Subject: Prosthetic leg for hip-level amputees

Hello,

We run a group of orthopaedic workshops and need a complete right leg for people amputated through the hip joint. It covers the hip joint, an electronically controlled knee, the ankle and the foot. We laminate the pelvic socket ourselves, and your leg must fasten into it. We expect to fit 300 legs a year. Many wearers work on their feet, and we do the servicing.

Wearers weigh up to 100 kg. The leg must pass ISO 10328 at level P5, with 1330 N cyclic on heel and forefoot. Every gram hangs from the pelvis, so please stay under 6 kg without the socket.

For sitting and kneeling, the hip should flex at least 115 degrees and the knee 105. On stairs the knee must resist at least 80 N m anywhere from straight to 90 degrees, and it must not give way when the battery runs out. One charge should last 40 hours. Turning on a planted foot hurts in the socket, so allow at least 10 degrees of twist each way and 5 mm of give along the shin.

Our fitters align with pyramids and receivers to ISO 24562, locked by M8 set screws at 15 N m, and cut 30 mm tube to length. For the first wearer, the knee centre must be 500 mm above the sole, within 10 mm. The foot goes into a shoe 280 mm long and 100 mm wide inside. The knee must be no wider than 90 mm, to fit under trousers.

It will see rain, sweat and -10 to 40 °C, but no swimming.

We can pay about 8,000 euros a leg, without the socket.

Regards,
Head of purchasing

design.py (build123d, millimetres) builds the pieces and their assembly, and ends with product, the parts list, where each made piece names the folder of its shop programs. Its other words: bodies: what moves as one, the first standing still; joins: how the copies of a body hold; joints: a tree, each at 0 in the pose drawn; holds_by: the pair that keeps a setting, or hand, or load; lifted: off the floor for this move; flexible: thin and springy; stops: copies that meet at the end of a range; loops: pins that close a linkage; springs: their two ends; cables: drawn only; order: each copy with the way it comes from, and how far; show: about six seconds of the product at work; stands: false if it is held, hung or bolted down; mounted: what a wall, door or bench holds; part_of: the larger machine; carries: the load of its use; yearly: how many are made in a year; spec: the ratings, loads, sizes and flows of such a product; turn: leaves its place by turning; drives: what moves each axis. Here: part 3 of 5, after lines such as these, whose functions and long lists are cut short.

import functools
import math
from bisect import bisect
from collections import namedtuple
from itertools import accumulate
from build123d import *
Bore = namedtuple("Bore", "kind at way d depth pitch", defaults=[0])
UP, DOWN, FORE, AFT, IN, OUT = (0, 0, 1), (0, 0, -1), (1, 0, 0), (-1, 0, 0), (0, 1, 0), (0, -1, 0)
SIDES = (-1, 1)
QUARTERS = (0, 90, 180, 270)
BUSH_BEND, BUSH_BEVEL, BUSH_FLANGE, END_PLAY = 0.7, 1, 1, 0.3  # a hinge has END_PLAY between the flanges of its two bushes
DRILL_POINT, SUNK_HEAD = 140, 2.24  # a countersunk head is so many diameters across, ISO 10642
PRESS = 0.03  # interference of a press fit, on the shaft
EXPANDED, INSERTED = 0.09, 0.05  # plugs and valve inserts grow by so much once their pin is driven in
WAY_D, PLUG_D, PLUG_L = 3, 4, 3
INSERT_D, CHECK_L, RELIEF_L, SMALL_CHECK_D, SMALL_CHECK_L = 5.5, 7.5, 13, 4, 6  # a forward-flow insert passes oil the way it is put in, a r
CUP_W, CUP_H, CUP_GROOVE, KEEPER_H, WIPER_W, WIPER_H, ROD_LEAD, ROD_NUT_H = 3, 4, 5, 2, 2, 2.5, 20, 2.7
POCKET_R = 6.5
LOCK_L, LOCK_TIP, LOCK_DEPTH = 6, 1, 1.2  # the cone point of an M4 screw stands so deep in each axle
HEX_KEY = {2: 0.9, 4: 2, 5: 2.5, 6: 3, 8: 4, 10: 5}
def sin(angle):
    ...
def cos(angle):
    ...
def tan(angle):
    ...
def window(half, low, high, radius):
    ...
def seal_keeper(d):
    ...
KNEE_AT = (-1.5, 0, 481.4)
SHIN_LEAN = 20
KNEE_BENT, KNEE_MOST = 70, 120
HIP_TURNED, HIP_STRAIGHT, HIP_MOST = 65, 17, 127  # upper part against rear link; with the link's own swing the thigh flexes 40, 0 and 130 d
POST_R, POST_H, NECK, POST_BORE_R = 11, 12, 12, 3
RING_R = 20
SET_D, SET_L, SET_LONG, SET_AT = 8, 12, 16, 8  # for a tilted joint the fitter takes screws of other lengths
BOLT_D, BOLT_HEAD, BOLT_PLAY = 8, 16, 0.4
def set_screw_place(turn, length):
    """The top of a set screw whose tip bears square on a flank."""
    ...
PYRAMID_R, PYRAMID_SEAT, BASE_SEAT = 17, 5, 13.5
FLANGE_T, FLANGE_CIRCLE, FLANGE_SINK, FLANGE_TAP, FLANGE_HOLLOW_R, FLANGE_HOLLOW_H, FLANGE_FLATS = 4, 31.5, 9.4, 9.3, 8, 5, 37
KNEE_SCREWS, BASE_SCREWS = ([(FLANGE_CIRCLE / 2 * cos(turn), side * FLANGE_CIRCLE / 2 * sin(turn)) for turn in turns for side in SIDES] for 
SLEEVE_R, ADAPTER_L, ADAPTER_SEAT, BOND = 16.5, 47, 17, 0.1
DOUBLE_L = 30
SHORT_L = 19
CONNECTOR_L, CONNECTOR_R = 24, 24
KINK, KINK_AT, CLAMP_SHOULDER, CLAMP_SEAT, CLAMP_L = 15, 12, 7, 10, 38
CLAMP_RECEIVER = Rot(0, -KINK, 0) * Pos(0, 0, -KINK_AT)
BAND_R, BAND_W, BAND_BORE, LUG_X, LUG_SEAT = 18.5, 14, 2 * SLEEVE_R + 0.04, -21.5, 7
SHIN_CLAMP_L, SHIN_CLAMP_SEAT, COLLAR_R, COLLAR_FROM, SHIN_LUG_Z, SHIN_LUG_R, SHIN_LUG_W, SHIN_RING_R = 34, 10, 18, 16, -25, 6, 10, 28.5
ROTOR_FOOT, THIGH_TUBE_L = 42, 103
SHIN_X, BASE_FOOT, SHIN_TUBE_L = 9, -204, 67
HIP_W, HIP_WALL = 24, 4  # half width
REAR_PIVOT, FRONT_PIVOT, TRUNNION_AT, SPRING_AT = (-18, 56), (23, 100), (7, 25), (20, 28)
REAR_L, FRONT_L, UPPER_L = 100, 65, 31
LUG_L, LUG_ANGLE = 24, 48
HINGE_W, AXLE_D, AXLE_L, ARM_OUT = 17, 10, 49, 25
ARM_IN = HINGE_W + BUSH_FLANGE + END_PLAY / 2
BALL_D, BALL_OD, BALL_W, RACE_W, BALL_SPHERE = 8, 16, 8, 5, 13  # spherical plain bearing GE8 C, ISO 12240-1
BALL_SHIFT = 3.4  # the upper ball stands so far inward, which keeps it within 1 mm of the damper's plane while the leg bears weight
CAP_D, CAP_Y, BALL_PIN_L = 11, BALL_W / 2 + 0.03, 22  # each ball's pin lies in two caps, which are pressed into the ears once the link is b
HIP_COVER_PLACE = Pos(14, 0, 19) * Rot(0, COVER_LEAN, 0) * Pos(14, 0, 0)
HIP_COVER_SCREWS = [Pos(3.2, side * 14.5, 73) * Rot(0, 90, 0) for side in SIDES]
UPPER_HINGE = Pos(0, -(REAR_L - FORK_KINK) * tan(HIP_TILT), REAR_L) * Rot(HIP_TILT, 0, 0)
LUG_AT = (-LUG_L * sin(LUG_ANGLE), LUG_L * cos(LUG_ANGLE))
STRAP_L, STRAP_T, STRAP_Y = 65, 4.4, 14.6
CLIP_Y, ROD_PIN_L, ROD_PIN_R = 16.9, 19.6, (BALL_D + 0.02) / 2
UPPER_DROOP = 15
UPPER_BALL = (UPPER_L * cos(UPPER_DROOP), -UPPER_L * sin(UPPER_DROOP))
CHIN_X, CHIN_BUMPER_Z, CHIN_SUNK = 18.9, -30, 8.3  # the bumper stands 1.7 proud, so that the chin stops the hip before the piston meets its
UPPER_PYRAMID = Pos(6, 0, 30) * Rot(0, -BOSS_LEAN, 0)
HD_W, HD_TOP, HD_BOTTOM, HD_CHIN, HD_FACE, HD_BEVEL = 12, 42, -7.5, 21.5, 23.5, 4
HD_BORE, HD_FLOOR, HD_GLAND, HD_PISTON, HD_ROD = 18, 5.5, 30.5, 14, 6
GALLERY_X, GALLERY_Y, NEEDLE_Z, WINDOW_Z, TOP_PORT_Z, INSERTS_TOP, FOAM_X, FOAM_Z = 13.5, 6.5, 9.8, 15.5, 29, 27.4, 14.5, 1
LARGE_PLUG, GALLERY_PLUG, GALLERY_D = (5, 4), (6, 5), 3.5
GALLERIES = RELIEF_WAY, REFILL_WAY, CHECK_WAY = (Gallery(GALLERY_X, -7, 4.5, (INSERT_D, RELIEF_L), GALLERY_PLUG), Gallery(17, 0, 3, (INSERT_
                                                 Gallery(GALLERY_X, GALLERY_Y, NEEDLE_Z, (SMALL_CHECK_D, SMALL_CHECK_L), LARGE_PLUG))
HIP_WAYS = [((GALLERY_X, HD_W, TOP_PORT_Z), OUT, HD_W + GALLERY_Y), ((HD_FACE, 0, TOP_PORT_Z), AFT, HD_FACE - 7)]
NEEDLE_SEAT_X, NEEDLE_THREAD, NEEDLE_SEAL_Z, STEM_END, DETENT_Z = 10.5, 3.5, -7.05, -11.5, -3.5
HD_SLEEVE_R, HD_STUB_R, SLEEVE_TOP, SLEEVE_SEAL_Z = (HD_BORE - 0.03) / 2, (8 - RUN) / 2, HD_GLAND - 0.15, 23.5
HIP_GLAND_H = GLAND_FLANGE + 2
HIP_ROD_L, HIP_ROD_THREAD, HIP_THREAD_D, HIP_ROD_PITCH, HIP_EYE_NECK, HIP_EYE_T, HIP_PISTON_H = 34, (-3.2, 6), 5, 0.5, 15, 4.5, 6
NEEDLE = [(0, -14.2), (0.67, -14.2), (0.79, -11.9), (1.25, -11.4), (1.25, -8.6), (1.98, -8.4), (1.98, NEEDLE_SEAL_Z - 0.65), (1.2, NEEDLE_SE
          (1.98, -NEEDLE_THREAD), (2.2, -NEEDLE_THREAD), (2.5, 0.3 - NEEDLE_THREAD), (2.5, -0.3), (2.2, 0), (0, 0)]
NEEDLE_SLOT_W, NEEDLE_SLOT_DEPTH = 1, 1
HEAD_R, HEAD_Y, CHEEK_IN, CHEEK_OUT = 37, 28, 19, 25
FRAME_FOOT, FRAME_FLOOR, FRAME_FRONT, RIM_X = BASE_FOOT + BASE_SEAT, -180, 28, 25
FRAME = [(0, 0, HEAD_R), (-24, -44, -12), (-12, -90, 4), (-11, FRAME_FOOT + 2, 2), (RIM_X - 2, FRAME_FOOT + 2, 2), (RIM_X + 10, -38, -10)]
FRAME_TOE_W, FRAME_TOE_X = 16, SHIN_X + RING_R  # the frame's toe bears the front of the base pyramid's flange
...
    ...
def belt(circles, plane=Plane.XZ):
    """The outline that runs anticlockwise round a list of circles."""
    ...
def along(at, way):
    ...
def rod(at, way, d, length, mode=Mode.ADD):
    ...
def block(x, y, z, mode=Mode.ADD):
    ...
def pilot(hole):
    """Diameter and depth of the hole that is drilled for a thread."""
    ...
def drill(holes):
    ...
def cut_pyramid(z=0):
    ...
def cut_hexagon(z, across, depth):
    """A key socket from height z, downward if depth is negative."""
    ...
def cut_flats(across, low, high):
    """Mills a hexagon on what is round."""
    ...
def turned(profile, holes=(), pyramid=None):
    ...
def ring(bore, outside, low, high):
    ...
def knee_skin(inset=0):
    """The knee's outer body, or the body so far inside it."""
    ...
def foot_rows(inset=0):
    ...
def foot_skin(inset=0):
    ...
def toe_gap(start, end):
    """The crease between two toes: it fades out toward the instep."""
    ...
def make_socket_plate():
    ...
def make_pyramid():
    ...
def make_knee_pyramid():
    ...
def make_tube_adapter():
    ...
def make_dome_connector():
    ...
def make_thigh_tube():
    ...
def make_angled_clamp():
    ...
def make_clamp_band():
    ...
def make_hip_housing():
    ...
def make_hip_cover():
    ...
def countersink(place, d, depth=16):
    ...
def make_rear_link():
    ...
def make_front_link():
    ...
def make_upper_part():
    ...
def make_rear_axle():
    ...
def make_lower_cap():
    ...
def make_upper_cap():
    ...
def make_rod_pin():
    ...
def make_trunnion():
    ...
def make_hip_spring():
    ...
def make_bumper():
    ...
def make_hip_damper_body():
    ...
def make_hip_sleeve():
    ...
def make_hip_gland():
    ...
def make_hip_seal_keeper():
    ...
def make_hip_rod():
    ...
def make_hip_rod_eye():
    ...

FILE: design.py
def make_throttle_needle():
    with BuildPart() as needle:
        revolve(outline(NEEDLE), Axis.Z)
        block((-3, 3), (-NEEDLE_SLOT_W / 2, NEEDLE_SLOT_W / 2), (-NEEDLE_SLOT_DEPTH, 0), Mode.SUBTRACT)
    return needle.part


# ---------------------------------------------------------------- knee
def make_knee_frame():
    with BuildPart() as frame:
        extrude(belt(FRAME), CHEEK_OUT, both=True)
        extrude(outline(FRAME_TOE), FRAME_TOE_W, both=True)
        rod((0, -HEAD_Y, 0), IN, 2 * HEAD_R, 2 * HEAD_Y)
        extrude(outline(window(CHEEK_IN, SHELF_TOP, 60, POCKET_R), front_plane()), 50, both=True, mode=Mode.SUBTRACT)  # the rotor's room
        extrude(outline(window(CHEEK_IN, WEB_TOP, SHELF_UNDER, POCKET_R), front_plane()), 50, both=True, mode=Mode.SUBTRACT)
        for floor, way, low, high in ((SHELF_REAR, AFT, WEB_TOP, 60), (WEB_REAR, AFT, FRAME_FLOOR, SHELF_UNDER), (FRAME_FRONT, FORE, WEB_TOP, 60)):
            extrude(outline(window(CHEEK_IN, low, high, POCKET_R), front_plane(floor)), 60, dir=way, mode=Mode.SUBTRACT)
        extrude(outline(BAY, front_plane(WEB_FRONT)), 10, dir=FORE, mode=Mode.SUBTRACT)
        for x, z, wide, high in FRAME_WINDOWS:
            for side in SIDES:
                extrude(outline([(x - 2 + u, v, r) for u, v, r in window(wide / 2, z - high / 2, z + high / 2, POCKET_R)], side_plane(side * (CHEEK_IN - 1))), 10, dir=(0, side, 0), mode=Mode.SUBTRACT)
        drill(FRAME_HOLES + FRAME_BEVELS)
    return frame.part


def make_knee_rotor():
    with BuildPart() as rotor:
        extrude(belt(ROTOR), ROTOR_W, both=True)
        extrude(belt(NOSE), NOSE_W, both=True)
        extrude(outline(window(ROTOR_SLOT_W, -30, ROTOR_FOOT, 0), front_plane(ROTOR_SLOT_FLOOR)), 30, dir=AFT, mode=Mode.SUBTRACT)
        drill(ROTOR_HOLES)
    return rotor.part


def make_knee_axle():
    with BuildPart() as axle:
        revolve(outline(KNEE_AXLE), Axis.Z)
        extrude(outline(window(KNEE_AXLE_D, -AXLE_SLOT_W / 2, AXLE_SLOT_W / 2, 0), Plane.XY.offset(AXLE_SLOT_FLOOR).rotated((0, 0, AXLE_SLOT_TURN))), 10, dir=DOWN, mode=Mode.SUBTRACT)
        with Locations(along((0, -KNEE_AXLE_D / 2, 0), IN)):
            Cone(LOCK_DEPTH + LOCK_TIP / 2, 0, LOCK_DEPTH + LOCK_TIP / 2, align=(Align.CENTER, Align.CENTER, Align.MIN), mode=Mode.SUBTRACT)  # for the lock screw's point
    return axle.part


def make_magnet_carrier():
    return turned(MAGNET_CARRIER)


def make_lever_pin():
    return turned(ground_pin(LEVER_PIN_L))


def make_damper_pin():
    return turned(ground_pin(DAMPER_PIN_L))


def make_knee_cylinder():
    with BuildPart() as cylinder:
        extrude(outline(KD_PLAN, Plane.XY.offset(KD_SPLIT)), KD_BLOCK - KD_SPLIT, dir=UP)
        rod((0, 0, KD_BLOCK), UP, 2 * BARREL_R, KD_TOP - KD_BLOCK)
        drill(CYLINDER_HOLES)
    return cylinder.part


def make_damper_base():
    with BuildPart() as base:
        extrude(outline(KD_PLAN, Plane.XY.offset(KD_SPLIT)), 60, dir=DOWN)
        extrude(belt(DAMPER_BASE), KD_W + 1, both=True, mode=Mode.INTERSECT)
        drill(BASE_HOLES)
    return base.part


def make_liner():
    return turned(LINER, LINER_PORTS)


def make_knee_gland():
    return turned(KNEE_GLAND, KNEE_GLAND_HOLES)


def make_knee_seal_keeper():
    return turned(seal_keeper(KD_ROD))


def make_knee_rod():
    return turned(KNEE_ROD)


def make_knee_rod_eye():
    with BuildPart() as eye:
        extrude(belt(KNEE_EYE), KNEE_EYE_T, both=True)
        drill(KNEE_EYE_HOLES)
    return eye.part


def make_accumulator_piston():
    return turned(STORE_PISTON)


def make_accumulator_spring():
    return ring(SPRING_OD - 2 * SPRING_WIRE, SPRING_OD, 0, SPRING_FITTED)


def make_valve():
    vee = [(NOTCH_R, 0), (NOTCH_R + 1, -tan(NOTCH_ANGLE / 2)), (NOTCH_R + 1, tan(NOTCH_ANGLE / 2))]
    with BuildPart() as valve:
        revolve(outline(VALVE), Axis.Z)
        drill(VALVE_WINDOW)
        for notch in map(Plane, NOTCHES):
            revolve(outline(vee, Plane(notch.origin, notch.x_dir, -notch.y_dir)), Axis(notch.origin, UP), NOTCH_SWEEP, mode=Mode.SUBTRACT)
    return valve.part


def make_valve_sleeve():
    return turned(VALVE_SLEEVE, VALVE_PORTS)


def make_coupler():
    with BuildPart() as coupler:
        revolve(outline(COUPLER), Axis.Z)
        block((-5, 5), (-COUPLER_SLOT_W / 2, COUPLER_SLOT_W / 2), (COUPLER_SLOT_Z, 0), Mode.SUBTRACT)
        drill(COUPLER_HOLES)
    return coupler.part


def make_thrust_washer():
    return ring(THRUST_BORE, THRUST_D, -THRUST_T, 0)


def make_motor_sleeve():
    return turned(MOTOR_SLEEVE)


def behind_seam(gap):
    """The side covers' share of the skin, seen from the side."""
    head = HEAD_R - 1.5 + gap
    return outline([(-60, -200), (31 + gap, -200), (32 + gap, -100), (31 + gap, -35, 60), (head * cos(8), -head * sin(8)), (head * cos(63), head * sin(63), 0, head), (head * cos(63), 50), (-60, 50)])


def panel_prism(side, gap):
    middle = [sum(c[k] for c in PANEL) / len(PANEL) for k in (0, 1)]
    corners = [(x + math.copysign(gap, x - middle[0]), z + math.copysign(gap, z - middle[1]), r) for x, z, r in PANEL]
    return Solid.extrude(outline(corners, side_plane(side * 12)).face(), (0, side * 40, 0))


@functools.cache
def knee_shell():
    return knee_skin() - knee_skin(COVER_WALL)


def drafted_floor(side, z):
    """What lies above a floor that rises outward from height z."""
    return Solid.extrude(outline([(0, z), (side * 50, z + 50 * tan(COVER_DRAFT)), (side * 50, 60), (0, 60)], front_plane(-60)).face(), (120, 0, 0))


def boss(at, way, d, length, mode=Mode.ADD):
    """A drafted post, d across at its free end."""
    with Locations(along(at, way)):
        Cone(d / 2, d / 2 + length * tan(COVER_DRAFT), length, align=(Align.CENTER, Align.CENTER, Align.MIN), mode=mode)


def cover_outside(side):
    """Half of the knee's outer body, with all that is sunk into it from outside."""
    fade = Pos(0, 0, SCOOP_PIVOT) * Rot(side * SCOOP_FADE, 0, 0) * Pos(0, 0, -SCOOP_PIVOT)
    dish = Plane((BUTTON_AT[0], side * BUTTON_FLOOR, BUTTON_AT[1]), FORE, (0, 0, side))
    with BuildPart() as body:
        add(knee_skin() & drafted_floor(side, KNEE_SKIN[0][0]))
        add(Solid.extrude(belt(SCOOP, side_plane(side * (HEAD_Y + 1))).face(), (0, side * 20, 0)) - fade * knee_skin(PANEL_T + 0.1), mode=Mode.SUBTRACT)
        revolve(outline([(0, 0), (7.6, 0), (10, 7), (0, 7)], dish), Axis(dish.origin, IN), mode=Mode.SUBTRACT)
        add(panel_prism(side, 0.2) - knee_skin(PANEL_T + 0.1), mode=Mode.SUBTRACT)
        for x, z, y in COVER_SCREWS:
            countersink(along((x, side * y, z), (0, side, 0)), 3, y - CHEEK_OUT)
    return body.part

def cover_hollow(side):
    """The room inside a side cover and beyond its edges, less its bosses."""
    outward = (0, side, 0)
    with BuildPart() as room:
        block((-60, 60), (0, side * 50), (-200, 50))
        extrude(behind_seam(0).moved(Pos(-0.5, side * SEAM / 2, 0)), 50, dir=(tan(COVER_DRAFT), side, 0), mode=Mode.SUBTRACT)
        add(knee_skin(COVER_WALL) & drafted_floor(side, KNEE_SKIN[0][0] + COVER_FLOOR))
        add(drafted_floor(side, BACK_OPEN_TO) & Solid.make_box(80, 2 * (CHEEK_OUT + SEAM), 200, Plane((-60, -CHEEK_OUT - SEAM, -100))))  # the back is open for the rod and the bent thigh
        boss((0, side * (HEAD_Y + SEAM), 0), (0, -side, 0), 2 * (HEAD_R + 2 * SEAM), HEAD_Y + SEAM)
        block((-60, 20), (0, side * (HEAD_Y + SEAM)), (0, 50))
        rod((SHIN_X, 0, FRAME_FOOT + 1), DOWN, 2 * (RING_R + SEAM), 10)
        for x, z, _ in COVER_SCREWS:
            boss((x, side * CHEEK_OUT, z), outward, 8, 10, Mode.SUBTRACT)
        boss((COVER_PEG[0], side * CHEEK_OUT, COVER_PEG[1]), outward, PEG_D + 0.6, 10, Mode.SUBTRACT)
        boss((COVER_PEG[0], side * (CHEEK_OUT - 5), COVER_PEG[1]), outward, PEG_D - 0.1, 5, Mode.SUBTRACT)
        boss((BUTTON_AT[0], side * BUTTON_BOSS, BUTTON_AT[1]), outward, 21, 8, Mode.SUBTRACT)
        rod((BUTTON_AT[0], side * (BUTTON_BOSS - 1), BUTTON_AT[1]), outward, (BUTTON_BARREL if side < 0 else SOCKET_NECK) + 0.2, 4)
    return room.part


def side_cover(side):
    with BuildPart() as cover:
        add(cover_outside(side))
        add(cover_hollow(side), mode=Mode.SUBTRACT)
    return cover.part


def make_outer_cover():
    return side_cover(-1)


def make_inner_cover():
    return side_cover(1)


def side_panel(side):
    with BuildPart() as panel:
        add(knee_skin(-0.2) & panel_prism(side, 0))
        add(knee_skin(PANEL_T), mode=Mode.SUBTRACT)
    return panel.part


def make_outer_panel():
    return side_panel(-1)


def make_inner_panel():
    return side_panel(1)


def cross_cut(place, wide):
    """A thin slab across the front of the knee."""
    return place * Solid.make_box(35, 100, wide, Plane((25, -50, -wide / 2)))


def make_front_cover():
    with BuildPart() as cover:
        add(knee_shell())
        extrude(behind_seam(SEAM), 50, both=True, mode=Mode.SUBTRACT)
        block((0, 60), (-50, 50), (CAP_FROM - SEAM, 50), Mode.SUBTRACT)
        add(cross_cut(Pos(0, 0, FRONT_SEAM_Z), FRONT_SEAM_W) - knee_skin(SEAM), mode=Mode.SUBTRACT)
        add(hood_crown(HOOD_PLAY), mode=Mode.SUBTRACT)
        for side in SIDES:
            ear = (side * (HOOD_W + HOOD_WALL + HOOD_PLAY), side * (CAP_SCREW_Y + 3.5))
            block((FRAME_FRONT, FRAME_FRONT + EAR_T), ear, (CAP_FROM - 5, CAP_SCREW_Z + 4))
            block((FRAME_FRONT, 37), ear, (CAP_FROM - 5, CAP_FROM - 1))
            rod((FRAME_FRONT, side * CAP_SCREW_Y, CAP_SCREW_Z), FORE, 3.4, EAR_T, Mode.SUBTRACT)
            rod((FRAME_TOE_X - 4.5, side * FRONT_PEG_Y, FRONT_PEG_Z), FORE, PEG_D, 9.5)
    return cover.part


def make_knee_cap():
    with BuildPart() as grooves:
        add([cross_cut(Pos(0, 0, z), RIB_GAP) for z in range(KNEEL_FROM + RIB_PITCH, 0, RIB_PITCH)])
        add([cross_cut(Rot(0, -turn, 0), RIB_GAP) for turn in range(0, RIBS_TO + 1, RIB_TURN)])
        extrude(behind_seam(SEAM + KNEEL_BORDER + KNEEL_BEAD), 60, both=True, mode=Mode.SUBTRACT)
        add(knee_skin(RIB_DEPTH - KNEEL_RISE), mode=Mode.SUBTRACT)
    with BuildPart() as pad:
        add(knee_skin(-KNEEL_RISE))
        extrude(behind_seam(SEAM + KNEEL_BORDER), 50, both=True, mode=Mode.SUBTRACT)
        block((0, 60), (-50, 50), (-200, KNEEL_FROM), Mode.SUBTRACT)
        add(knee_skin(PANEL_T), mode=Mode.SUBTRACT)
    with BuildPart() as cap:
        add(knee_shell())
        add(pad.part)
        add(grooves.part, mode=Mode.SUBTRACT)
        extrude(behind_seam(SEAM), 50, both=True, mode=Mode.SUBTRACT)
        block((0, 60), (-50, 50), (-200, CAP_FROM), Mode.SUBTRACT)
        rod((0, -HEAD_Y - SEAM, 0), IN, 2 * (HEAD_R + SEAM), 2 * (HEAD_Y + SEAM), Mode.SUBTRACT)
        extrude(outline([(0, -21), (CAP_NOTCH, -21, 6), (CAP_NOTCH, 21, 6), (0, 21)], Plane.XY.offset(20)), 30, dir=UP, mode=Mode.SUBTRACT)  # clears the pyramid, and the connector when that is tilted
        rod((FRAME_FRONT, 0, CAP_PEG_Z), FORE, 7, 13.5)
        rod((FRAME_FRONT, 0, CAP_PEG_Z), AFT, PEG_D, 5)
        for side in SIDES:
            seat = (FRAME_FRONT + EAR_T, side * CAP_SCREW_Y, CAP_SCREW_Z)
            rod(seat, FORE, 8, 6.8)
            drill([Bore("flat", seat, FORE, 3.4, 12), Bore("flat", (seat[0] + 5.5, *seat[1:]), FORE, 6, 8)])
        add(hood_crown(HOOD_PLAY), mode=Mode.SUBTRACT)
    return cap.part


def make_cell_tray():
    half, end = CELL_W / 2 + TRAY_PLAY, CELL_L / 2 + TRAY_PLAY
    with BuildPart() as tray:
        extrude(outline(window(half + TRAY_T, -end - TRAY_T, end + TRAY_T, TRAY_T), front_plane()), TRAY_RIM, dir=FORE)
        block((TRAY_FLOOR, TRAY_RIM), (-half, half), (-end, end), Mode.SUBTRACT)
    return tray.part


def hood_crown(gap=0):
    """The hood's raised part, or the room round it."""
    wall, seat = HOOD_WALL + gap, RIM_X + GASKET_T
    with BuildPart() as crown:
        extrude(outline(window(HOOD_W + wall, BAY_FLOOR - wall, BAY_TOP + wall, BAY_R + wall), front_plane(seat)), HOOD_X + wall - seat, dir=FORE)
        fillet(crown.edges().group_by(Axis.X)[-1], HOOD_WALL + wall)
    return crown.part


def make_hood():
    seat = RIM_X + GASKET_T
    with BuildPart() as hood:
        add(hood_crown())
        extrude(outline(GASKET, front_plane(seat)), FRAME_FRONT - seat, dir=FORE)
        extrude(outline(window(HOOD_W, BAY_FLOOR, BAY_TOP, BAY_R), front_plane(seat)), HOOD_X - seat, dir=FORE, mode=Mode.SUBTRACT)
        fillet(hood.edges().filter_by_position(Axis.X, HOOD_X, HOOD_X), HOOD_WALL)
        drill([Bore("flat", (FRAME_FRONT, y, z), AFT, d, 3) for y, z, d in HOOD_BOLTS])
    return hood.part


def make_gasket():
    with BuildPart() as gasket:
        extrude(outline(GASKET, front_plane(RIM_X)), GASKET_FREE, dir=FORE)
        extrude(outline(BAY, front_plane(RIM_X)), GASKET_FREE, dir=FORE, mode=Mode.SUBTRACT)
        drill([Bore("flat", (RIM_X, y, z), FORE, d, GASKET_FREE) for y, z, d in HOOD_BOLTS])
    return gasket.part


def make_main_board():
    with BuildPart() as board:
        extrude(outline(window(BOARD_W / 2, -BOARD_L / 2, BOARD_L / 2, BOARD_CORNER), Plane.XY), BOARD_T, dir=UP)
        drill([Bore("flat", (x, y, 0), UP, 2.7, BOARD_T) for x, y in BOARD_SCREWS])
    return board.part


def make_angle_board():
    with BuildPart() as board:
        extrude(outline(window(SENSOR_W / 2, -SENSOR_H / 2, SENSOR_H / 2, SENSOR_CORNER), Plane.XY), SENSOR_T, dir=UP)
        drill([Bore("flat", (side * SENSOR_SCREW_X, 0, 0), UP, 2.7, SENSOR_T) for side in SIDES])
    return board.part


# ---------------------------------------------------------------- ankle and foot
def make_torsion_head():
    with BuildPart() as head:
        revolve(outline(TORSION_HEAD), Axis.Z)
        cut_pyramid()
        cut_flats(SPIGOT_FLATS, HEAD_SPIGOT, HEAD_FLANGE)
        drill(TORSION_HEAD_HOLES)
    return head.part


def spigot_seat(low, high):
    with BuildPart() as seat:
        rod((0, 0, low), UP, 2 * SPIGOT_R, high - low)
        cut_flats(SPIGOT_FLATS, low, high)
    return seat.part


def make_torsion_cell():
    with BuildPart() as cell:
        revolve(outline(TORSION_CELL), Axis.Z)
        for low, high in CELL_SEATS:
            add(spigot_seat(low, high), mode=Mode.SUBTRACT)
    return cell.part


def stop_pocket():
    """The room in which the stop pin swings."""
    reach, half = STOP_PIN_L / 2 - 0.5, STOP_PIN_D / 2 + 0.05
    tips = [(end * -reach * sin(turn), end * reach * cos(turn), half) for end in (1, -1) for turn in (-TWIST, TWIST)]
    waist = (2 * half + 0.05) / cos(TWIST)
    return belt([tips[0], tips[1], (-waist, 0, -half - 0.05), tips[2], tips[3], (waist, 0, -half - 0.05)], Plane.XY)


def make_foot_adapter():
    with BuildPart() as adapter:
        revolve(outline(FOOT_ADAPTER), Axis.Z)
        extrude(outline(ADAPTER_PLAN, Plane.XY), GUIDE_TOP, dir=UP, mode=Mode.INTERSECT)
        cut_flats(SPIGOT_FLATS, NECK_TOP, SPIGOT_TOP)
        extrude(stop_pocket(), STOP_ROOF, dir=UP, mode=Mode.SUBTRACT)
        drill(ADAPTER_HOLES)
    return adapter.part


def end_corners(place, way, radius, half):
    """What rounding takes off the two corners at an end of a spring."""
    return [outline([(0.1 * way, side * (half + 0.1)), (-radius * way, side * (half + 0.1)), (-radius * way, side * half), (0, side * (half - radius), 0, -radius * way * side), (0.1 * way, side * (half - radius))], Plane(place))
            for side in SIDES]


def round_ends(ends, half):
    for end in ends:
        for corner in end_corners(*end, half):
            extrude(corner, 2 * SOLE_T, both=True, mode=Mode.SUBTRACT)


def toe_split():
    return belt([(-TOE_SPLIT_L, 0, TOE_SPLIT / 2), (5, 0, TOE_SPLIT / 2)], Plane(TOE))


TOE_BOLTS = [TOE * Pos(-TOE_BOLT_BACK, y, 0) * Rot(180, 0, 0) for y in TOE_BOLTS_Y]
TOE_NUTS = [TOE * Pos(-TOE_BOLT_BACK, y, SOLE_T + KEEL_T) for y in TOE_BOLTS_Y]
KEEL_HOLES = [*[Bore("drill", (x, 0, ANKLE_H), DOWN, 8.5, KEEL_T + 0.5) for x in FOOT_BOLTS_X], *[Bore("drill", tuple(top.origin + top.z_dir * 0.3), tuple(-top.z_dir), 5.5, KEEL_T + 1) for top in map(Plane, TOE_NUTS)]]
SOLE_HOLES = [Bore("sunk", tuple((place * Pos(0, 0, 0.02)).position), tuple(-Plane(place).z_dir), 5, SOLE_T + 0.4) for place in TOE_BOLTS]


def make_keel():
    place = Pos(KEEL_BACK, 0, KEEL_MID)
    with BuildPart() as keel:
        for k, (length, bend) in enumerate(zip(keel_straights(), (*KEEL_BENDS, 0))):
            (back, fore), (back_r, fore_r) = KEEL_HALVES[k:k + 2], KEEL_CORNERS[k:k + 2]
            extrude(outline([(0, -back, back_r), (length, -fore, fore_r), (length, fore, fore_r), (0, back, back_r)], Plane(place).offset(-KEEL_T / 2)), KEEL_T, dir=Plane(place).z_dir)
            place *= Pos(length, 0, 0)
            if bend:
                end, rise = Plane(place), math.copysign(KEEL_R + KEEL_T / 2, bend)
                revolve(outline(window(fore, -KEEL_T / 2, KEEL_T / 2, 0), Plane(end.origin, end.y_dir, end.x_dir)), Axis(end.origin + end.z_dir * rise, end.y_dir * -rise), abs(bend))
                place *= Pos(0, 0, rise) * Rot(0, -bend, 0) * Pos(0, 0, -rise)
        drill(KEEL_HOLES)
    return keel.part


def make_sole_spring():
    with BuildPart() as sole:
        extrude(outline(SOLE), SOLE_W, both=True)
        round_ends(SOLE_ENDS, SOLE_W)
        extrude(toe_split(), 10, both=True, mode=Mode.SUBTRACT)
        drill(SOLE_HOLES)
    return sole.part


def make_heel_wedge():
    with BuildPart() as wedge:
        extrude(outline(HEEL_WEDGE), WEDGE_W, both=True)
        drill([WEDGE_POCKET])
    return wedge.part


def sole_seam():
    """The plan of the ridge that the mould leaves along both sides; it fades out at its ends."""
    rows = [row for row in foot_rows() if SOLE_SEAM_X[0] < row[0] < SOLE_SEAM_X[1]]
    rises = [-SOLE_SEAM, *[SOLE_SEAM] * (len(rows) - 2), -SOLE_SEAM]
    outer, inner = ([Vector(row[0], row[k] + side * rise) for row, rise in zip(rows, rises)] for k, side in zip((1, 2), SIDES))
    return sketch([Edge.make_spline(outer), Edge.make_line(outer[-1], inner[-1]), Edge.make_spline(inner[::-1]), Edge.make_line(inner[0], outer[0])], Plane.XY.offset(FOOT_MID))


@functools.cache
def foot_outside():
    with BuildPart() as lip:
        add(foot_skin(-LIP_RISE))
        extrude(outline([(x + LIP_H / 2 * (x > 0), z - LIP_H, *rest) for x, z, *rest in RIM]), 60, both=True, mode=Mode.INTERSECT)
    with BuildPart() as nails:
        with BuildSketch(Plane.XY.offset(FOOT_MID + 2)):
            for x, y, long, wide in NAILS:
                with Locations((x, y)):
                    RectangleRounded(long, wide, 0.4 * min(long, wide))
        extrude(amount=30)
        add(foot_skin().moved(Pos(0, 0, -NAIL_SUNK)), mode=Mode.SUBTRACT)
    with BuildPart() as foot:
        add(foot_skin())
        add(lip.part)
        extrude(sole_seam(), SOLE_SEAM, both=True)
        add(nails.part, mode=Mode.SUBTRACT)
        for start, end in TOE_GAPS:
            add(toe_gap(start, end), mode=Mode.SUBTRACT)
    return foot.part


def foot_last():
    """The room in the shell, with a pocket for each end of the sole spring."""
    with BuildPart() as last:
        add(foot_skin(SHELL_WALL))
        block((SOLID_TOES, 220), (-60, 60), (0, 60), Mode.SUBTRACT)
        for place, way, radius in SOLE_ENDS:
            plane = Plane(place)
            extrude(outline([(-way * SHELL_CATCH, -60), (way * 40, -60), (way * 40, 60), (-way * SHELL_CATCH, 60)], plane.offset(SOLE_T + SHELL_WALL)), -20, dir=plane.z_dir, mode=Mode.SUBTRACT)
            extrude(outline([(-way * (radius + 1), -SOLE_W), (0, -SOLE_W, radius), (0, SOLE_W, radius), (-way * (radius + 1), SOLE_W)], plane), SOLE_T, dir=plane.z_dir)
    return last.part


def make_foot_shell():
    with BuildPart() as shell:
        add(foot_outside())
        add(foot_last(), mode=Mode.SUBTRACT)
        extrude(outline(RIM), 60, both=True, mode=Mode.SUBTRACT)
    return shell.part


# ---------------------------------------------------------------- bought parts
def shank(d, length):
    tip = min(0.12 * d, 0.6)
    return [(0, -length), (d / 2 - tip, -length), (d / 2, tip - length)]


def make_set_screw(d, length):
    with BuildPart() as screw:
        revolve(outline([*shank(d, length), (d / 2, 0), (0, 0)]), Axis.Z)
        cut_hexagon(0, HEX_KEY[d], -min(0.39 * length, 0.6 * d))
    return screw.part


def make_lock_screw():
    cone = (4 - LOCK_TIP) / 2
    with BuildPart() as screw:
        revolve(outline([(0, -LOCK_L), (LOCK_TIP / 2, -LOCK_L), (2, cone - LOCK_L), (2, 0), (0, 0)]), Axis.Z)
        cut_hexagon(0, HEX_KEY[4], -2.3)
    return screw.part


def make_cap_screw(d, length):
    head, key = {3: (5.5, 2.5), 4: (7, 3), 5: (8.5, 4)}[d]
    with BuildPart() as screw:
        revolve(outline([*shank(d, length), (d / 2, 0), (head / 2, 0), (head / 2, 0.9 * d), (head / 2 - 0.1 * d, d), (0, d)]), Axis.Z)
        cut_hexagon(d, key, -0.55 * d)
    return screw.part


def make_button_screw(d, length):
    head, high, key = {2.5: (4.7, 1.4, 1.5), 8: (14, 4.4, 5)}[d]
    with BuildPart() as screw:
        revolve(outline([*shank(d, length), (d / 2, 0), (head / 2, 0), (head / 2, 0.15 * high), (0.62 * key, high, 0, 0.6 * head), (0, high)]), Axis.Z)
        cut_hexagon(high, key, -0.6 * high)
    return screw.part


def make_sunk_screw(d, length):
    with BuildPart() as screw:
        revolve(outline([*shank(d, length), (d / 2, (1 - SUNK_HEAD) * d / 2), (SUNK_HEAD * d / 2, 0), (0, 0)]), Axis.Z)
        cut_hexagon(0, {3: 2, 5: 3}[d], -0.44 * d)
    return screw.part


def make_pyramid_bolt(length):
    with BuildPart() as bolt:
        revolve(outline([*shank(BOLT_D, length), (BOLT_D / 2, (BOLT_D - BOLT_HEAD - BOLT_PLAY) / 2), (BOLT_HEAD / 2, -BOLT_PLAY / 2), (BOLT_HEAD / 2, 0), (0, 0)]), Axis.Z)
        cut_hexagon(0, 5, -3.5)
    return bolt.part


def make_nut(d, flats, height):
    with BuildPart() as nut:
        revolve(outline([(d / 2, 0), (flats / 2, 0), (0.58 * flats, 0.5), (0.58 * flats, height - 0.5), (flats / 2, height), (d / 2, height)]), Axis.Z)
        cut_flats(flats, 0, height)
    return nut.part


def make_lock_nut():
    """M5, ISO 7040."""
    with BuildPart() as nut:
        add(make_nut(5, 8, 4.7))
        revolve(outline([(2.5, 4.7), (3.75, 4.7), (3.2, 6.2), (2.5, 6.2)]), Axis.Z)
    return nut.part


def make_rod_seal(d):
    """A U-cup as fitted: its heel at z = 0, its lips toward the oil."""
    r, w = d / 2, CUP_W
    m = r + w / 2
    with BuildPart() as cup:
        with BuildSketch(Plane.XZ):
            with BuildLine():  # heel, outer lip, the open U, inner lip; the flanks stand back behind the lips
                Polyline((m, 0.55 * CUP_H), (m - 0.2 * w, CUP_H), (r + 0.12 * w, CUP_H), (r, 0.82 * CUP_H), (r + 0.05 * w, 0.4 * CUP_H), (r + 0.02 * w, 0.06 * CUP_H), (r + 0.07 * w, 0),
                         (r + 0.93 * w, 0), (r + 0.98 * w, 0.06 * CUP_H), (r + 0.95 * w, 0.4 * CUP_H), (r + w, 0.82 * CUP_H), (r + 0.88 * w, CUP_H), (m + 0.2 * w, CUP_H), (m, 0.55 * CUP_H))
            make_face()
            fillet(vertices().sort_by(lambda v: abs(v.X - m) + abs(v.Z - 0.55 * CUP_H))[0], 0.1 * w)
        revolve(axis=Axis.Z)
    return cup.part


def make_wiper(d):
    """Its case is pressed in flush with z = 0, and its lip leans out against the rod."""
    r, case = d / 2, d / 2 + WIPER_W + PRESS / 2
    return turned([(r + 0.4, -WIPER_H), (case - 0.2, -WIPER_H), (case, 0.3 - WIPER_H), (case, 0), (case - 0.7, 0), (r + 1, -0.8), (r + 0.3, 0), (r - GRIP, 0), (r + 0.4, -1.5)])


def make_bleed_ball():
    with BuildPart() as ball:
        Sphere(BLEED_BALL / 2)
    return ball.part


def make_plunger_body():
    r = PLUNGER_NOSE / 2
    lip = 0.12 * r
    mouth = math.sqrt(r * r - max(0, r - PLUNGER_S - lip) ** 2) + 0.02
    with BuildPart() as body:
        with Locations((0, 0, -PLUNGER_L / 2)):
            Cylinder(PLUNGER_D / 2, PLUNGER_L)
        chamfer(body.edges().filter_by(GeomType.CIRCLE), 0.08 * PLUNGER_D)
        with Locations((0, 0, -lip / 2)):
            Cylinder(mouth, lip, mode=Mode.SUBTRACT)  # rolled in, keeps the ball
        with Locations((0, 0, -lip - 0.3 * PLUNGER_L)):
            Cylinder(r + 0.05, 0.6 * PLUNGER_L, mode=Mode.SUBTRACT)  # room for the spring
        if PLUNGER_SLOT:
            with Locations((0, 0, PLUNGER_DEEP / 2 - PLUNGER_L)):
                Box(2 * PLUNGER_D, PLUNGER_SLOT, PLUNGER_DEEP, mode=Mode.SUBTRACT)
        else:
            with BuildSketch(Plane.XY.offset(-PLUNGER_L)):
                RegularPolygon(PLUNGER_HEX / 2, 6, major_radius=False)
            extrude(amount=PLUNGER_DEEP, mode=Mode.SUBTRACT)
    return body.part


def make_plunger_ball():
    with BuildPart() as ball:
        with Locations((0, 0, PLUNGER_S - PLUNGER_NOSE / 2)):
            Sphere(PLUNGER_NOSE / 2)
    return ball.part


def make_dowel(d, length):
    tip = min(0.12 * d, 0.6)
    return turned([(0, 0), (d / 2 - tip, 0), (d / 2, tip), (d / 2, length - tip), (d / 2 - tip, length), (0, length)])


def make_o_ring(bore, cord):
    with BuildPart() as seal:
        Torus((bore + cord) / 2, cord / 2)
    return seal.part


def make_flanged_bush(bore, length, flange):
    r = bore / 2
    return turned([(r, 1 - length), (r + 0.8, 1 - length), (r + 1, 1.6 - length), (r + 1, 0, BUSH_BEND), (flange / 2, 0), (flange / 2, BUSH_FLANGE), (r, BUSH_FLANGE, BUSH_BEND + BUSH_FLANGE)])


def make_wrapped_bush(bore, length, wall=1):
    r = bore / 2
    return turned([(r, 0), (r + wall - 0.2, 0), (r + wall, 0.6), (r + wall, length - 0.6), (r + wall - 0.2, length), (r, length)])


def make_joint_ball():
    r, half = math.sqrt(BALL_SPHERE**2 - BALL_W**2) / 2, BALL_W / 2
    return turned([(BALL_D / 2, -half), (r, -half), (r, half, 0, BALL_SPHERE / 2), (BALL_D / 2, half)])


def make_joint_race():
    sphere, half = BALL_SPHERE / 2 + 0.03, RACE_W / 2
    r = math.sqrt(sphere**2 - half**2)
    return turned([(r, -half, 0, -sphere), (BALL_OD / 2, -half, 0.3), (BALL_OD / 2, half, 0.3), (r, half)])


def make_assist_spring():
    """Half turns about two centres, from the tang to the eye."""
    with BuildPart() as spring:
        for k in range(2 * ASSIST_TURNS):
            centre, r, way = k % 2 * ASSIST_PITCH / 2, ASSIST_R + k * ASSIST_PITCH / 2, (-1) ** k
            strip = [(centre + way * r + u, v) for u, v, _ in window(ASSIST_T / 2, 0, ASSIST_W, 0)]
            revolve(outline(strip), Axis((centre, 0, 0), UP), 180)
        block((0.5 - KNEE_AXLE_D / 2, ASSIST_R + ASSIST_T / 2), (-ASSIST_T / 2, ASSIST_T / 2), (0, ASSIST_W))
        rod((ASSIST_EYE, 0, 0), UP, ASSIST_PIN_D + 2 * ASSIST_T, ASSIST_W)
        rod((ASSIST_EYE, 0, 0), UP, ASSIST_PIN_D + 0.04, ASSIST_W, Mode.SUBTRACT)
    return spring.part


def make_glide_ring(bore):
    return ring(bore - 2 * (GLIDE_DEPTH + SQUEEZE), bore, 0.1, GLIDE_W - 0.1)


def make_clip(groove, outside, thick, gap):
    with BuildPart() as clip:
        rod((0, 0, 0), UP, outside, thick)
        rod((0, 0, 0), UP, groove, thick, Mode.SUBTRACT)
        block((0, outside), (-gap / 2, gap / 2), (0, thick), Mode.SUBTRACT)
    return clip.part


def make_insert(d, length):
    r = (d + INSERTED) / 2
    return turned([(d / 4, 0), (r, 0), (r, length - 0.3), (r - 0.3, length), (d / 4, length)])


def make_gear_motor():
    return turned([(0, -MOTOR_L), (MOTOR_D / 2, -MOTOR_L, 0.3), (MOTOR_D / 2, -8.2), (MOTOR_D / 2 - 0.2, -8), (MOTOR_D / 2, -7.8), (MOTOR_D / 2, 0), (1.03, 0), (1.03, -3), (0, -3)])


def make_motor_shaft():
    with BuildPart() as shaft:
        rod((0, 0, -2.9), UP, 1.98, 7.9)
        block((-1, 1), (0.7, 1), (1, 5), Mode.SUBTRACT)
    return shaft.part


def make_cell():
    with BuildPart() as cell:
        extrude(outline(window(CELL_W / 2, 0, CELL_T, 3), Plane((0, 0, -CELL_L / 2), IN, DOWN)), CELL_L, dir=UP)
    return cell.part


def make_cell_pad():
    with BuildPart() as pad:
        block((-PAD_T, 0), (-PAD_W / 2, PAD_W / 2), (-PAD_L / 2, PAD_L / 2))
    return pad.part


def make_socket_cap():
    plug = SOCKET_MOUTH / 2 + SQUEEZE
    return turned([(0, 1.2), (SOCKET_FLANGE / 2, 1.2, 0.6), (SOCKET_FLANGE / 2, 0), (plug, 0), (plug, -3), (plug - 0.5, -3.5), (1, -3.5), (1, 0), (0, 0)])


def make_gauge():
    with BuildPart() as gauge:
        block((-GAUGE_W / 2, GAUGE_W / 2), (-GAUGE_L / 2, GAUGE_L / 2), (0, 1))
    return gauge.part


def make_button_body():
    with BuildPart() as body:
        with Locations((0, 0, BUTTON_HEAD_H / 2)):
            Cylinder(BUTTON_HEAD / 2, BUTTON_HEAD_H)
        chamfer(body.edges().sort_by(Axis.Z)[-1], 0.8)
        with Locations((0, 0, -BUTTON_THREAD_L / 2)):
            Cylinder(BUTTON_BARREL / 2, BUTTON_THREAD_L)
        with Locations((0, 0, -BUTTON_DEPTH / 2)):
            Cylinder(BUTTON_BARREL / 2 - 1, BUTTON_DEPTH)  # plastic switch block
        with Locations(*[(x, y, -BUTTON_DEPTH - BUTTON_TAB_L / 2) for x, y in BUTTON_TABS]):
            Box(0.5, 2.2 if BUTTON_BARREL < 14 else 2.8, BUTTON_TAB_L)
        with Locations(*[Location((x, y, -BUTTON_DEPTH - BUTTON_TAB_L + 2), (0, 90, 0)) for x, y in BUTTON_TABS]):
            Cylinder(0.6, 1, mode=Mode.SUBTRACT)
        for ring in BUTTON_RING:  # light ring round the button
            with Locations((0, 0, BUTTON_HEAD_H)):
                Cylinder(ring / 2, 0.5, mode=Mode.SUBTRACT)
        with Locations((0, 0, BUTTON_HEAD_H - 2.6 - BUTTON_TRAVEL)):
            Cylinder(BUTTON_BUTTON / 2 + 0.1, 9, align=(Align.CENTER, Align.CENTER, Align.MIN), mode=Mode.SUBTRACT)
    return body.part


def make_button_button():
    with BuildPart() as button:
        with Locations((0, 0, BUTTON_HEAD_H - 2.5)):
            Cylinder(BUTTON_BUTTON / 2, 2.5 + BUTTON_RAISE, align=(Align.CENTER, Align.CENTER, Align.MIN))
        fillet(button.edges().sort_by(Axis.Z)[-1], 0.25)
    return button.part


def make_button_nut():
    with BuildPart() as nut:
        with BuildSketch(Plane.XY.offset(-BUTTON_PANEL)):
            RegularPolygon(BUTTON_NUT / 2, 6, major_radius=False)
            Circle(BUTTON_BARREL / 2 + 0.04, mode=Mode.SUBTRACT)
        extrude(amount=-3)
    return nut.part


def make_socket_body():
    with BuildPart() as body:
        Cylinder(SOCKET_NECK / 2, SOCKET_LEN, align=(Align.CENTER, Align.CENTER, Align.MAX))
        Box(SOCKET_NECK, SOCKET_FLATS, 2 * SOCKET_LEN, mode=Mode.INTERSECT)  # two flats keep it from turning
        Cylinder(SOCKET_FLANGE / 2, SOCKET_FLANGE_H, align=(Align.CENTER, Align.CENTER, Align.MIN))
        chamfer(body.edges().group_by(Axis.Z)[-1], 0.5)
        with Locations((0, 0, SOCKET_FLANGE_H)):
            Cylinder(SOCKET_MOUTH / 2, SOCKET_DEEP, align=(Align.CENTER, Align.CENTER, Align.MAX), mode=Mode.SUBTRACT)
    return body.part


def make_socket_metal():
    wide, thick, long = SOCKET_TAG
    with BuildPart() as metal:
        with Locations((0, 0, SOCKET_FLANGE_H - SOCKET_DEEP)):
            Cylinder(SOCKET_PIN / 2, SOCKET_DEEP - 1, align=(Align.CENTER, Align.CENTER, Align.MIN))
        fillet(metal.edges().group_by(Axis.Z)[-1], 0.3 * SOCKET_PIN)
        for x, y in SOCKET_TAGS:
            with Locations((x, y, -SOCKET_LEN - long / 2)):
                Box(wide, thick, long)
            with Locations(Location((x, y, -SOCKET_LEN - 0.65 * long), (90, 0, 0))):
                Cylinder(0.28 * wide, 2, mode=Mode.SUBTRACT)  # wire eye
    return metal.part


def make_socket_nut():
    with BuildPart() as nut:
        with BuildSketch(Plane.XY.offset(-SOCKET_PANEL)):
            RegularPolygon(SOCKET_NUT / 2, 6, major_radius=False, rotation=30)
            Circle(SOCKET_NECK / 2 + 0.02, mode=Mode.SUBTRACT)
        extrude(amount=-SOCKET_NUT_H)
    return nut.part


def make_band_clamp():
    with BuildPart() as clamp:
        rod((0, 0, 0), UP, 2 * CELL_NECK_R + 0.4, BAND_CLAMP_W)
        revolve(outline([(CELL_NECK_R, 0.5), (CELL_NECK_R + 1.1, 0.5), (CELL_NECK_R + 1.1, BAND_CLAMP_W - 0.5), (CELL_NECK_R, BAND_CLAMP_W - 0.5)]), Axis.Z, 50)  # the overlap, with its hooks
        for turn in (12, 36):
            rod((CELL_NECK_R * cos(turn), CELL_NECK_R * sin(turn), BAND_CLAMP_W / 2), (cos(turn), sin(turn), 0), 3, 1.9)
        rod((0, 0, 0), UP, 2 * CELL_NECK_R - 0.8, BAND_CLAMP_W, Mode.SUBTRACT)  # closed, it sinks into the rubber
    return clamp.part


# ---------------------------------------------------------------- where the links stand
def spot(place, *local):
    return tuple((place * Pos(*local)).position)


def heading(place, local):
    return tuple(Vector(spot(place, *local)) - place.position)


def side_point(xz, y=0):
    return (xz[0], y, xz[1])


def aimed(place, foot, target):
    """Stands at foot in the side plane of place, with its z toward target."""
    return place * Pos(side_point(foot)) * Rot(0, math.degrees(math.atan2(target[0] - foot[0], target[1] - foot[1])), 0)


def hip_links(turned_by):
    """Rear link, upper part and front link on the housing, closed so that the front link keeps its length and its lug stays in the damper's plane."""
    low, high, pivot = -20, 40, Vector(side_point(FRONT_PIVOT))
    for _ in range(50):
        lean = (low + high) / 2
        rear = Pos(side_point(REAR_PIVOT)) * Rot(0, -lean, 0)
        upper = rear * UPPER_HINGE * Rot(0, turned_by - UPPER_DROOP, 0)
        reach = Vector(spot(upper, *side_point(UPPER_BALL, BALL_SHIFT))) - pivot
        low, high = (lean, high) if reach.length < FRONT_L else (low, lean)
    up = reach.normalized()
    swing = math.atan2(-up.X, up.Z) + math.acos(cos(LUG_ANGLE) / math.hypot(up.X, up.Z))
    lug = Vector(-math.sin(swing), 0, math.cos(swing))
    return rear, upper, Location(Plane(pivot, (up * cos(LUG_ANGLE) - lug).normalized(), up))


FLIP = Rot(180, 0, 0)
SHIN = Pos(KNEE_AT) * Rot(0, -SHIN_LEAN, 0)
KNEE = SHIN * Rot(0, -KNEE_BENT, 0)
KNEE_TOP = KNEE * Pos(0, 0, ROTOR_FOOT)
THIGH = KNEE_TOP * Pos(0, 0, CONNECTOR_L) * CLAMP_RECEIVER.inverse()
BAND_PLACE = THIGH * Pos(0, 0, CLAMP_L - BAND_W)
HIP = THIGH * Pos(0, 0, CLAMP_SEAT + THIGH_TUBE_L + ADAPTER_SEAT)

REAR, UPPER, FRONT = (HIP * place for place in hip_links(HIP_TURNED))
PELVIS = UPPER * UPPER_PYRAMID
LUG = FRONT * Pos(side_point(LUG_AT))
LUG_ON_HOUSING = (lambda p: (p.X, p.Z))((HIP.inverse() * LUG).position)
HIP_DAMP = aimed(HIP, TRUNNION_AT, LUG_ON_HOUSING)
HIP_EYE_PLACE = HIP_DAMP * Pos(0, 0, math.dist(TRUNNION_AT, LUG_ON_HOUSING))
HIP_ROD_PLACE = HIP_EYE_PLACE * Pos(0, 0, -HIP_EYE_NECK)
STRAP_PLACE = aimed(HIP, SPRING_AT, LUG_ON_HOUSING) * Pos(0, 0, (math.dist(SPRING_AT, LUG_ON_HOUSING) - STRAP_L) / 2)
LOWER_BALL_PLACE, UPPER_BALL_PLACE = HIP * Pos(side_point(FRONT_PIVOT)), UPPER * Pos(side_point(UPPER_BALL, BALL_SHIFT))
LEVER_BENT = (-LEVER * cos(LEVER_RISE - KNEE_BENT), LEVER * sin(LEVER_RISE - KNEE_BENT))
KNEE_DAMP = aimed(SHIN, DAMPER_FOOT, LEVER_BENT)
KNEE_EYE_PLACE = KNEE_DAMP * Pos(0, 0, math.dist(DAMPER_FOOT, LEVER_BENT))
KNEE_ROD_PLACE = KNEE_EYE_PLACE * Pos(0, 0, -KNEE_EYE_NECK)
VALVES = [KNEE_DAMP * Pos(VALVE_X, side * VALVE_Y, KD_SPLIT) * Rot(0, 0, 90 - 90 * side) for side in SIDES]
COUPLERS = [place * Rot(0, 0, CROSS_PIN_TURN) for place in VALVES]
HIP_GLAND_PLACE, KNEE_GLAND_PLACE = HIP_DAMP * Pos(0, 0, HD_GLAND), KNEE_DAMP * Pos(0, 0, KD_GLAND)
BLEED_CORE, BLEED_DEEP = pilot(BLEED_THREAD)
BLEED = KNEE_GLAND_PLACE * Pos(BLEED_THREAD.at) * Pos(0, 0, math.sqrt(BLEED_BALL**2 - BLEED_D**2) / 2 - BLEED_DEEP - (BLEED_CORE - BLEED_D) / 2 / tan(DRILL_POINT / 2))  # the ball's centre
STORE = KNEE_DAMP * Pos(STORE_X, 0, STORE_TOP)
BASE = SHIN * Pos(SHIN_X, 0, BASE_FOOT) * FLIP
SHIN_TOP = SHIN * Pos(SHIN_X, 0, BASE_FOOT - DOUBLE_L)
SHIN_END = SHIN_TOP * Pos(0, 0, -SHIN_CLAMP_SEAT - SHIN_TUBE_L - ADAPTER_SEAT)
ANKLE = SHIN_END * Pos(0, 0, -SHORT_L)
FOOT_TOP = ANKLE * Pos(0, 0, ADAPTER_Z)
FOOT = FOOT_TOP * Pos(0, 0, -ANKLE_H)
BOARD = SHIN * Pos(0, 0, BOARD_Z) * Location(front_plane(WEB_FRONT + BOARD_GAP))
SENSOR = SHIN * Location(side_plane(HEAD_Y + SENSOR_GAP + SENSOR_T))
BUTTONS = [SHIN * along(side_point(BUTTON_AT, side * BUTTON_FLOOR), (0, side, 0)) for side in SIDES]
PLUNGER = HIP_DAMP * along((-HD_STUB_R - 0.3, 0, DETENT_Z), FORE)
NEEDLES = [HIP_DAMP * along((HD_FACE, side * GALLERY_Y, NEEDLE_Z), FORE) for side in SIDES]
# The eight receivers from the pelvis down, each with the lengths of its screws: front, inner, back, outer.
PLAIN, LONG_FRONT = [SET_L] * 4, [SET_LONG, *[SET_L] * 3]
RECEIVERS = [(PELVIS, PLAIN), (HIP * FLIP, PLAIN), (THIGH * CLAMP_RECEIVER, PLAIN), (KNEE_TOP, [SET_LONG] * 4), (BASE, PLAIN), (SHIN_TOP, LONG_FRONT), (SHIN_END, PLAIN), (ANKLE, PLAIN)]
SET_SCREWS = {length: [(k, place * set_screw_place(turn, length)) for k, (place, lengths) in enumerate(RECEIVERS) for turn, own in zip(QUARTERS, lengths) if own == length] for length in (SET_L, SET_LONG)}
HIP_PLUGS = [HIP_DAMP * along(at, way) for at, way, _ in HIP_WAYS]
KNEE_PLUGS = [KNEE_DAMP * along(at, way) for at, way, _ in KNEE_WAYS]
TO_IN = Rot(-90, 0, 0)  # z along +y
ASSIST = KNEE * TO_IN * Pos(0, 0, -ASSIST_Y - ASSIST_W) * Rot(0, 0, AXLE_SLOT_TURN)


def across(place, y):
    """A place at y from the middle plane, with z pointing away from it."""
    return place * Pos(0, y, 0) * Rot(-90 if y > 0 else 90, 0, 0)


def in_gallery(way):
    return HIP_DAMP * Pos(way.x, way.y, INSERTS_TOP) * FLIP


def dowel_across(place, length):
    return place * TO_IN * Pos(0, 0, -length / 2)


if __name__ == "__main__":
    set_screw, long_set_screw, lock_screw = make_set_screw(SET_D, SET_L), make_set_screw(SET_D, SET_LONG), make_lock_screw()
    pyramid, tube_adapter, rear_axle, bumper = make_pyramid(), make_tube_adapter(), make_rear_axle(), make_bumper()
    joint_ball, joint_race, link_bush = make_joint_ball(), make_joint_race(), make_flanged_bush(AXLE_D, 7, 18)
    plug = make_dowel(PLUG_D + EXPANDED, PLUG_L)
    pinch_screw, flange_screw, cover_screw = make_cap_screw(5, 16), make_cap_screw(5, 12), make_sunk_screw(3, 12)
    assembly = Compound(children=[
        PELVIS * make_socket_plate(),  # Socket plate-1
        UPPER * make_upper_part(),  # Upper part-1
        *[place * pyramid for place in (PELVIS, HIP * FLIP)],  # Pyramid
        *[place * Pos(0, 0, POST_H) * make_pyramid_bolt(25) for place in (PELVIS, HIP * FLIP)],  # Pyramid bolt
        KNEE_TOP * make_knee_pyramid(),  # Knee pyramid-1
        *[KNEE_TOP * Pos(x, y, FLANGE_T - BASE_SEAT) * flange_screw for x, y in KNEE_SCREWS],  # Rotor bolt
        *[BASE * Pos(x, y, FLANGE_T - BASE_SEAT) * flange_screw for x, y in BASE_SCREWS],  # Base bolt
        *[place * set_screw for _, place in SET_SCREWS[SET_L]],  # Set screw
        *[place * long_set_screw for _, place in SET_SCREWS[SET_LONG]],  # Long set screw
        *[place * TO_IN * rear_axle for place in (UPPER, REAR)],  # Rear axle
        *[place * Pos(0, 0, LOCK_L - LOCK_DEPTH) * lock_screw for place in (UPPER * along((-AXLE_D / 2, 0, 0), AFT), HIP * along((REAR_PIVOT[0] - AXLE_D / 2, 0, REAR_PIVOT[1]), AFT), KNEE * Pos(0, 0, KNEE_AXLE_D / 2))],  # Lock screw
        *[place * bumper for place in (UPPER * along((CHIN_X - CHIN_SUNK, BALL_SHIFT, CHIN_BUMPER_Z), FORE), KNEE * Pos(ROTOR_BUMPER_X, 0, SHELF_TOP))],  # Bumper
        REAR * make_rear_link(),  # Rear link-1
        *[across(place, side * ARM_IN) * FLIP * link_bush for place in (REAR * UPPER_HINGE, REAR) for side in SIDES],  # Link bush
        FRONT * make_front_link(),  # Front link-1
        *[place * TO_IN * joint_ball for place in (UPPER_BALL_PLACE, LOWER_BALL_PLACE, LUG)],  # Joint ball
        *[place * TO_IN * joint_race for place in (FRONT * Pos(0, 0, FRONT_L), FRONT, HIP_EYE_PLACE)],  # Joint race
        *[across(UPPER_BALL_PLACE, side * CAP_Y) * make_upper_cap() for side in SIDES],  # Upper cap
        *[across(LOWER_BALL_PLACE, side * CAP_Y) * make_lower_cap() for side in SIDES],  # Lower cap
        *[dowel_across(place, BALL_PIN_L) * make_dowel(BALL_D, BALL_PIN_L) for place in (UPPER_BALL_PLACE, LOWER_BALL_PLACE)],  # Ball pin
        LUG * TO_IN * make_rod_pin(),  # Rod pin-1
        *[across(LUG, side * CLIP_Y) * Rot(0, 0, 60 * side) * make_clip(7, 14, 0.9, 5.8) for side in SIDES],  # Rod pin clip
        *[STRAP_PLACE * Pos(0, side * STRAP_Y, 0) * make_hip_spring() for side in SIDES],  # Hip spring
        HIP * make_hip_housing(),  # Hip housing-1
        HIP * HIP_COVER_PLACE * make_hip_cover(),  # Hip cover-1
        *[HIP * HIP_COVER_PLACE * place * make_sunk_screw(3, 8) for place in HIP_COVER_SCREWS],  # Hip cover screw
        *[across(HIP * Pos(side_point(TRUNNION_AT)), side * HIP_W) * make_trunnion() for side in SIDES],  # Trunnion
        *[across(HIP * Pos(side_point(SPRING_AT)), side * (HD_W + 0.2)) * make_dowel(5, 12) for side in SIDES],  # Spring pin
        HIP_DAMP * make_hip_damper_body(),  # Hip damper body-1
        *[across(HIP_DAMP, side * (HD_W - 6)) * make_wrapped_bush(6, 6) for side in SIDES],  # Trunnion bush
        HIP_DAMP * make_hip_sleeve(),  # Hip sleeve-1
        HIP_GLAND_PLACE * make_hip_gland(),  # Hip gland-1
        HIP_DAMP * Pos(0, 0, 2) * make_o_ring(5.5, 1.5),  # Stem seal-1
        HIP_DAMP * Pos(0, 0, SLEEVE_SEAL_Z) * make_o_ring(16, 1),  # Sleeve seal-1
        PLUNGER * make_plunger_body(),  # Ball plunger-1
        PLUNGER * make_plunger_ball(),  # Plunger ball-1
        HIP_GLAND_PLACE * Pos(0, 0, KEEPER_H + CUP_GROOVE) * Rot(180, 0, 0) * make_rod_seal(HD_ROD),  # Hip rod seal-1
        HIP_GLAND_PLACE * make_hip_seal_keeper(),  # Hip seal keeper-1
        HIP_GLAND_PLACE * Pos(0, 0, HIP_GLAND_H) * make_wiper(HD_ROD),  # Hip wiper-1
        HIP_DAMP * Pos(0, 0, HD_GLAND + 1.9) * make_o_ring(15, 1.5),  # Hip gland seal-1
        *[place * make_throttle_needle() for place in NEEDLES],  # Throttle needle
        *[place * Pos(0, 0, NEEDLE_SEAL_Z) * make_o_ring(2.2, 1) for place in NEEDLES],  # Needle seal
        in_gallery(CHECK_WAY) * make_insert(*CHECK_WAY.insert),  # Hip check valve-1
        in_gallery(REFILL_WAY) * make_insert(*REFILL_WAY.insert),  # Hip refill valve-1
        in_gallery(RELIEF_WAY) * make_insert(*RELIEF_WAY.insert),  # Hip relief valve-1
        *[KNEE_DAMP * Pos(x, y, KD_SPLIT) * make_insert(INSERT_D, CHECK_L) for x, y, _ in KNEE_CHECKS],  # Knee check valve
        *[KNEE_DAMP * Pos(x, y, KD_SPLIT) * make_insert(INSERT_D, RELIEF_L) for x, y, _ in KNEE_RELIEFS],  # Relief valve
        KNEE_DAMP * along(FILL_AT, IN) * Pos(0, 0, FILL_DEPTH - SMALL_CHECK_L) * make_insert(SMALL_CHECK_D, SMALL_CHECK_L),  # Filling valve-1
        HIP_DAMP * along((CHECK_WAY.x, CHECK_WAY.y, HD_TOP), DOWN) * make_dowel(LARGE_PLUG[0] + EXPANDED, LARGE_PLUG[1]),  # Large plug-1
        *[HIP_DAMP * along((way.x, way.y, HD_TOP), DOWN) * make_dowel(GALLERY_PLUG[0] + EXPANDED, GALLERY_PLUG[1]) for way in (RELIEF_WAY, REFILL_WAY)],  # Gallery plug
        *[place * plug for place in HIP_PLUGS + KNEE_PLUGS],  # Small plug
        HIP_DAMP * along((HD_FACE, 0, WINDOW_Z), FORE) * make_set_screw(6, 5),  # Window plug-1
        HIP_DAMP * along((FOAM_X, HD_W, FOAM_Z), IN) * make_set_screw(10, 6),  # Filling plug-1
        KNEE_DAMP * along(FILL_AT, OUT) * make_set_screw(5, 4),  # Filling screw-1
        HIP_DAMP * along((FOAM_X, 2 - HD_W, FOAM_Z), IN) * make_dowel(8, 16),  # Compensator-1
        HIP_ROD_PLACE * make_hip_rod(),  # Hip rod-1
        HIP_ROD_PLACE * Pos(0, 0, -ROD_NUT_H) * make_nut(HIP_THREAD_D, 8, ROD_NUT_H),  # Rod nut-1
        HIP_EYE_PLACE * make_hip_rod_eye(),  # Hip rod eye-1
        *[place * tube_adapter for place in (HIP * FLIP, SHIN_END)],  # Tube adapter
        THIGH * Pos(0, 0, CLAMP_SEAT) * make_thigh_tube(),  # Thigh tube-1
        THIGH * make_angled_clamp(),  # Angled clamp-1
        BAND_PLACE * make_clamp_band(),  # Clamp band-1
        *[place * along((LUG_X, -LUG_SEAT, z), OUT) * pinch_screw for place, z in ((BAND_PLACE, BAND_W / 2), (SHIN_TOP, SHIN_LUG_Z))],  # Pinch screw
        KNEE_TOP * make_dome_connector(),  # Dome connector-1
        KNEE * make_knee_rotor(),  # Knee rotor-1
        KNEE * TO_IN * make_knee_axle(),  # Knee axle-1
        KNEE * TO_IN * Pos(0, 0, AXLE_TO) * make_magnet_carrier(),  # Magnet carrier-1
        KNEE * TO_IN * Pos(0, 0, AXLE_TO + CARRIER_H - MAGNET_H) * ring(0, MAGNET_D, 0, MAGNET_H),  # Magnet-1
        across(KNEE, -CIRCLIP_Y - 0.05) * make_clip(11.5, 16, 1, 3.3),  # Axle circlip-1
        ASSIST * make_assist_spring(),  # Assist spring-1
        across(SHIN * Pos(ASSIST_EYE, 0, 0), 12 - CIRCLIP_Y) * make_dowel(ASSIST_PIN_D, 12),  # Assist pin-1
        *[across(SHIN, side * CHEEK_IN) * FLIP * make_flanged_bush(KNEE_AXLE_D, KNEE_BUSH_L, 20) for side in SIDES],  # Knee bush
        KNEE_EYE_PLACE * TO_IN * make_lever_pin(),  # Lever pin-1
        SHIN * make_knee_frame(),  # Knee frame-1
        KNEE_DAMP * TO_IN * make_damper_pin(),  # Damper pin-1
        KNEE_DAMP * make_damper_base(),  # Damper base-1
        *[across(KNEE_DAMP, side * KD_W) * make_flanged_bush(8, 9.5, 15) for side in SIDES],  # Damper bush
        KNEE_DAMP * make_knee_cylinder(),  # Knee cylinder-1
        *[KNEE_DAMP * Pos(x, y, KD_BLOCK) * make_cap_screw(4, 35) for x, y in KD_SCREWS],  # Cylinder screw
        KNEE_DAMP * Pos(KD_FRONT_SCREW) * FLIP * make_cap_screw(4, 45),  # Base screw-1
        *[KNEE_DAMP * Pos(x, y, KD_SPLIT - 5.4) * make_dowel(3, 10) for x, y in KD_DOWELS],  # Cylinder dowel
        KNEE_DAMP * Pos(STORE_X, 0, KD_SPLIT - FACE_SEAL_DEPTH / 2) * make_o_ring(18, 1),  # Face seal-1
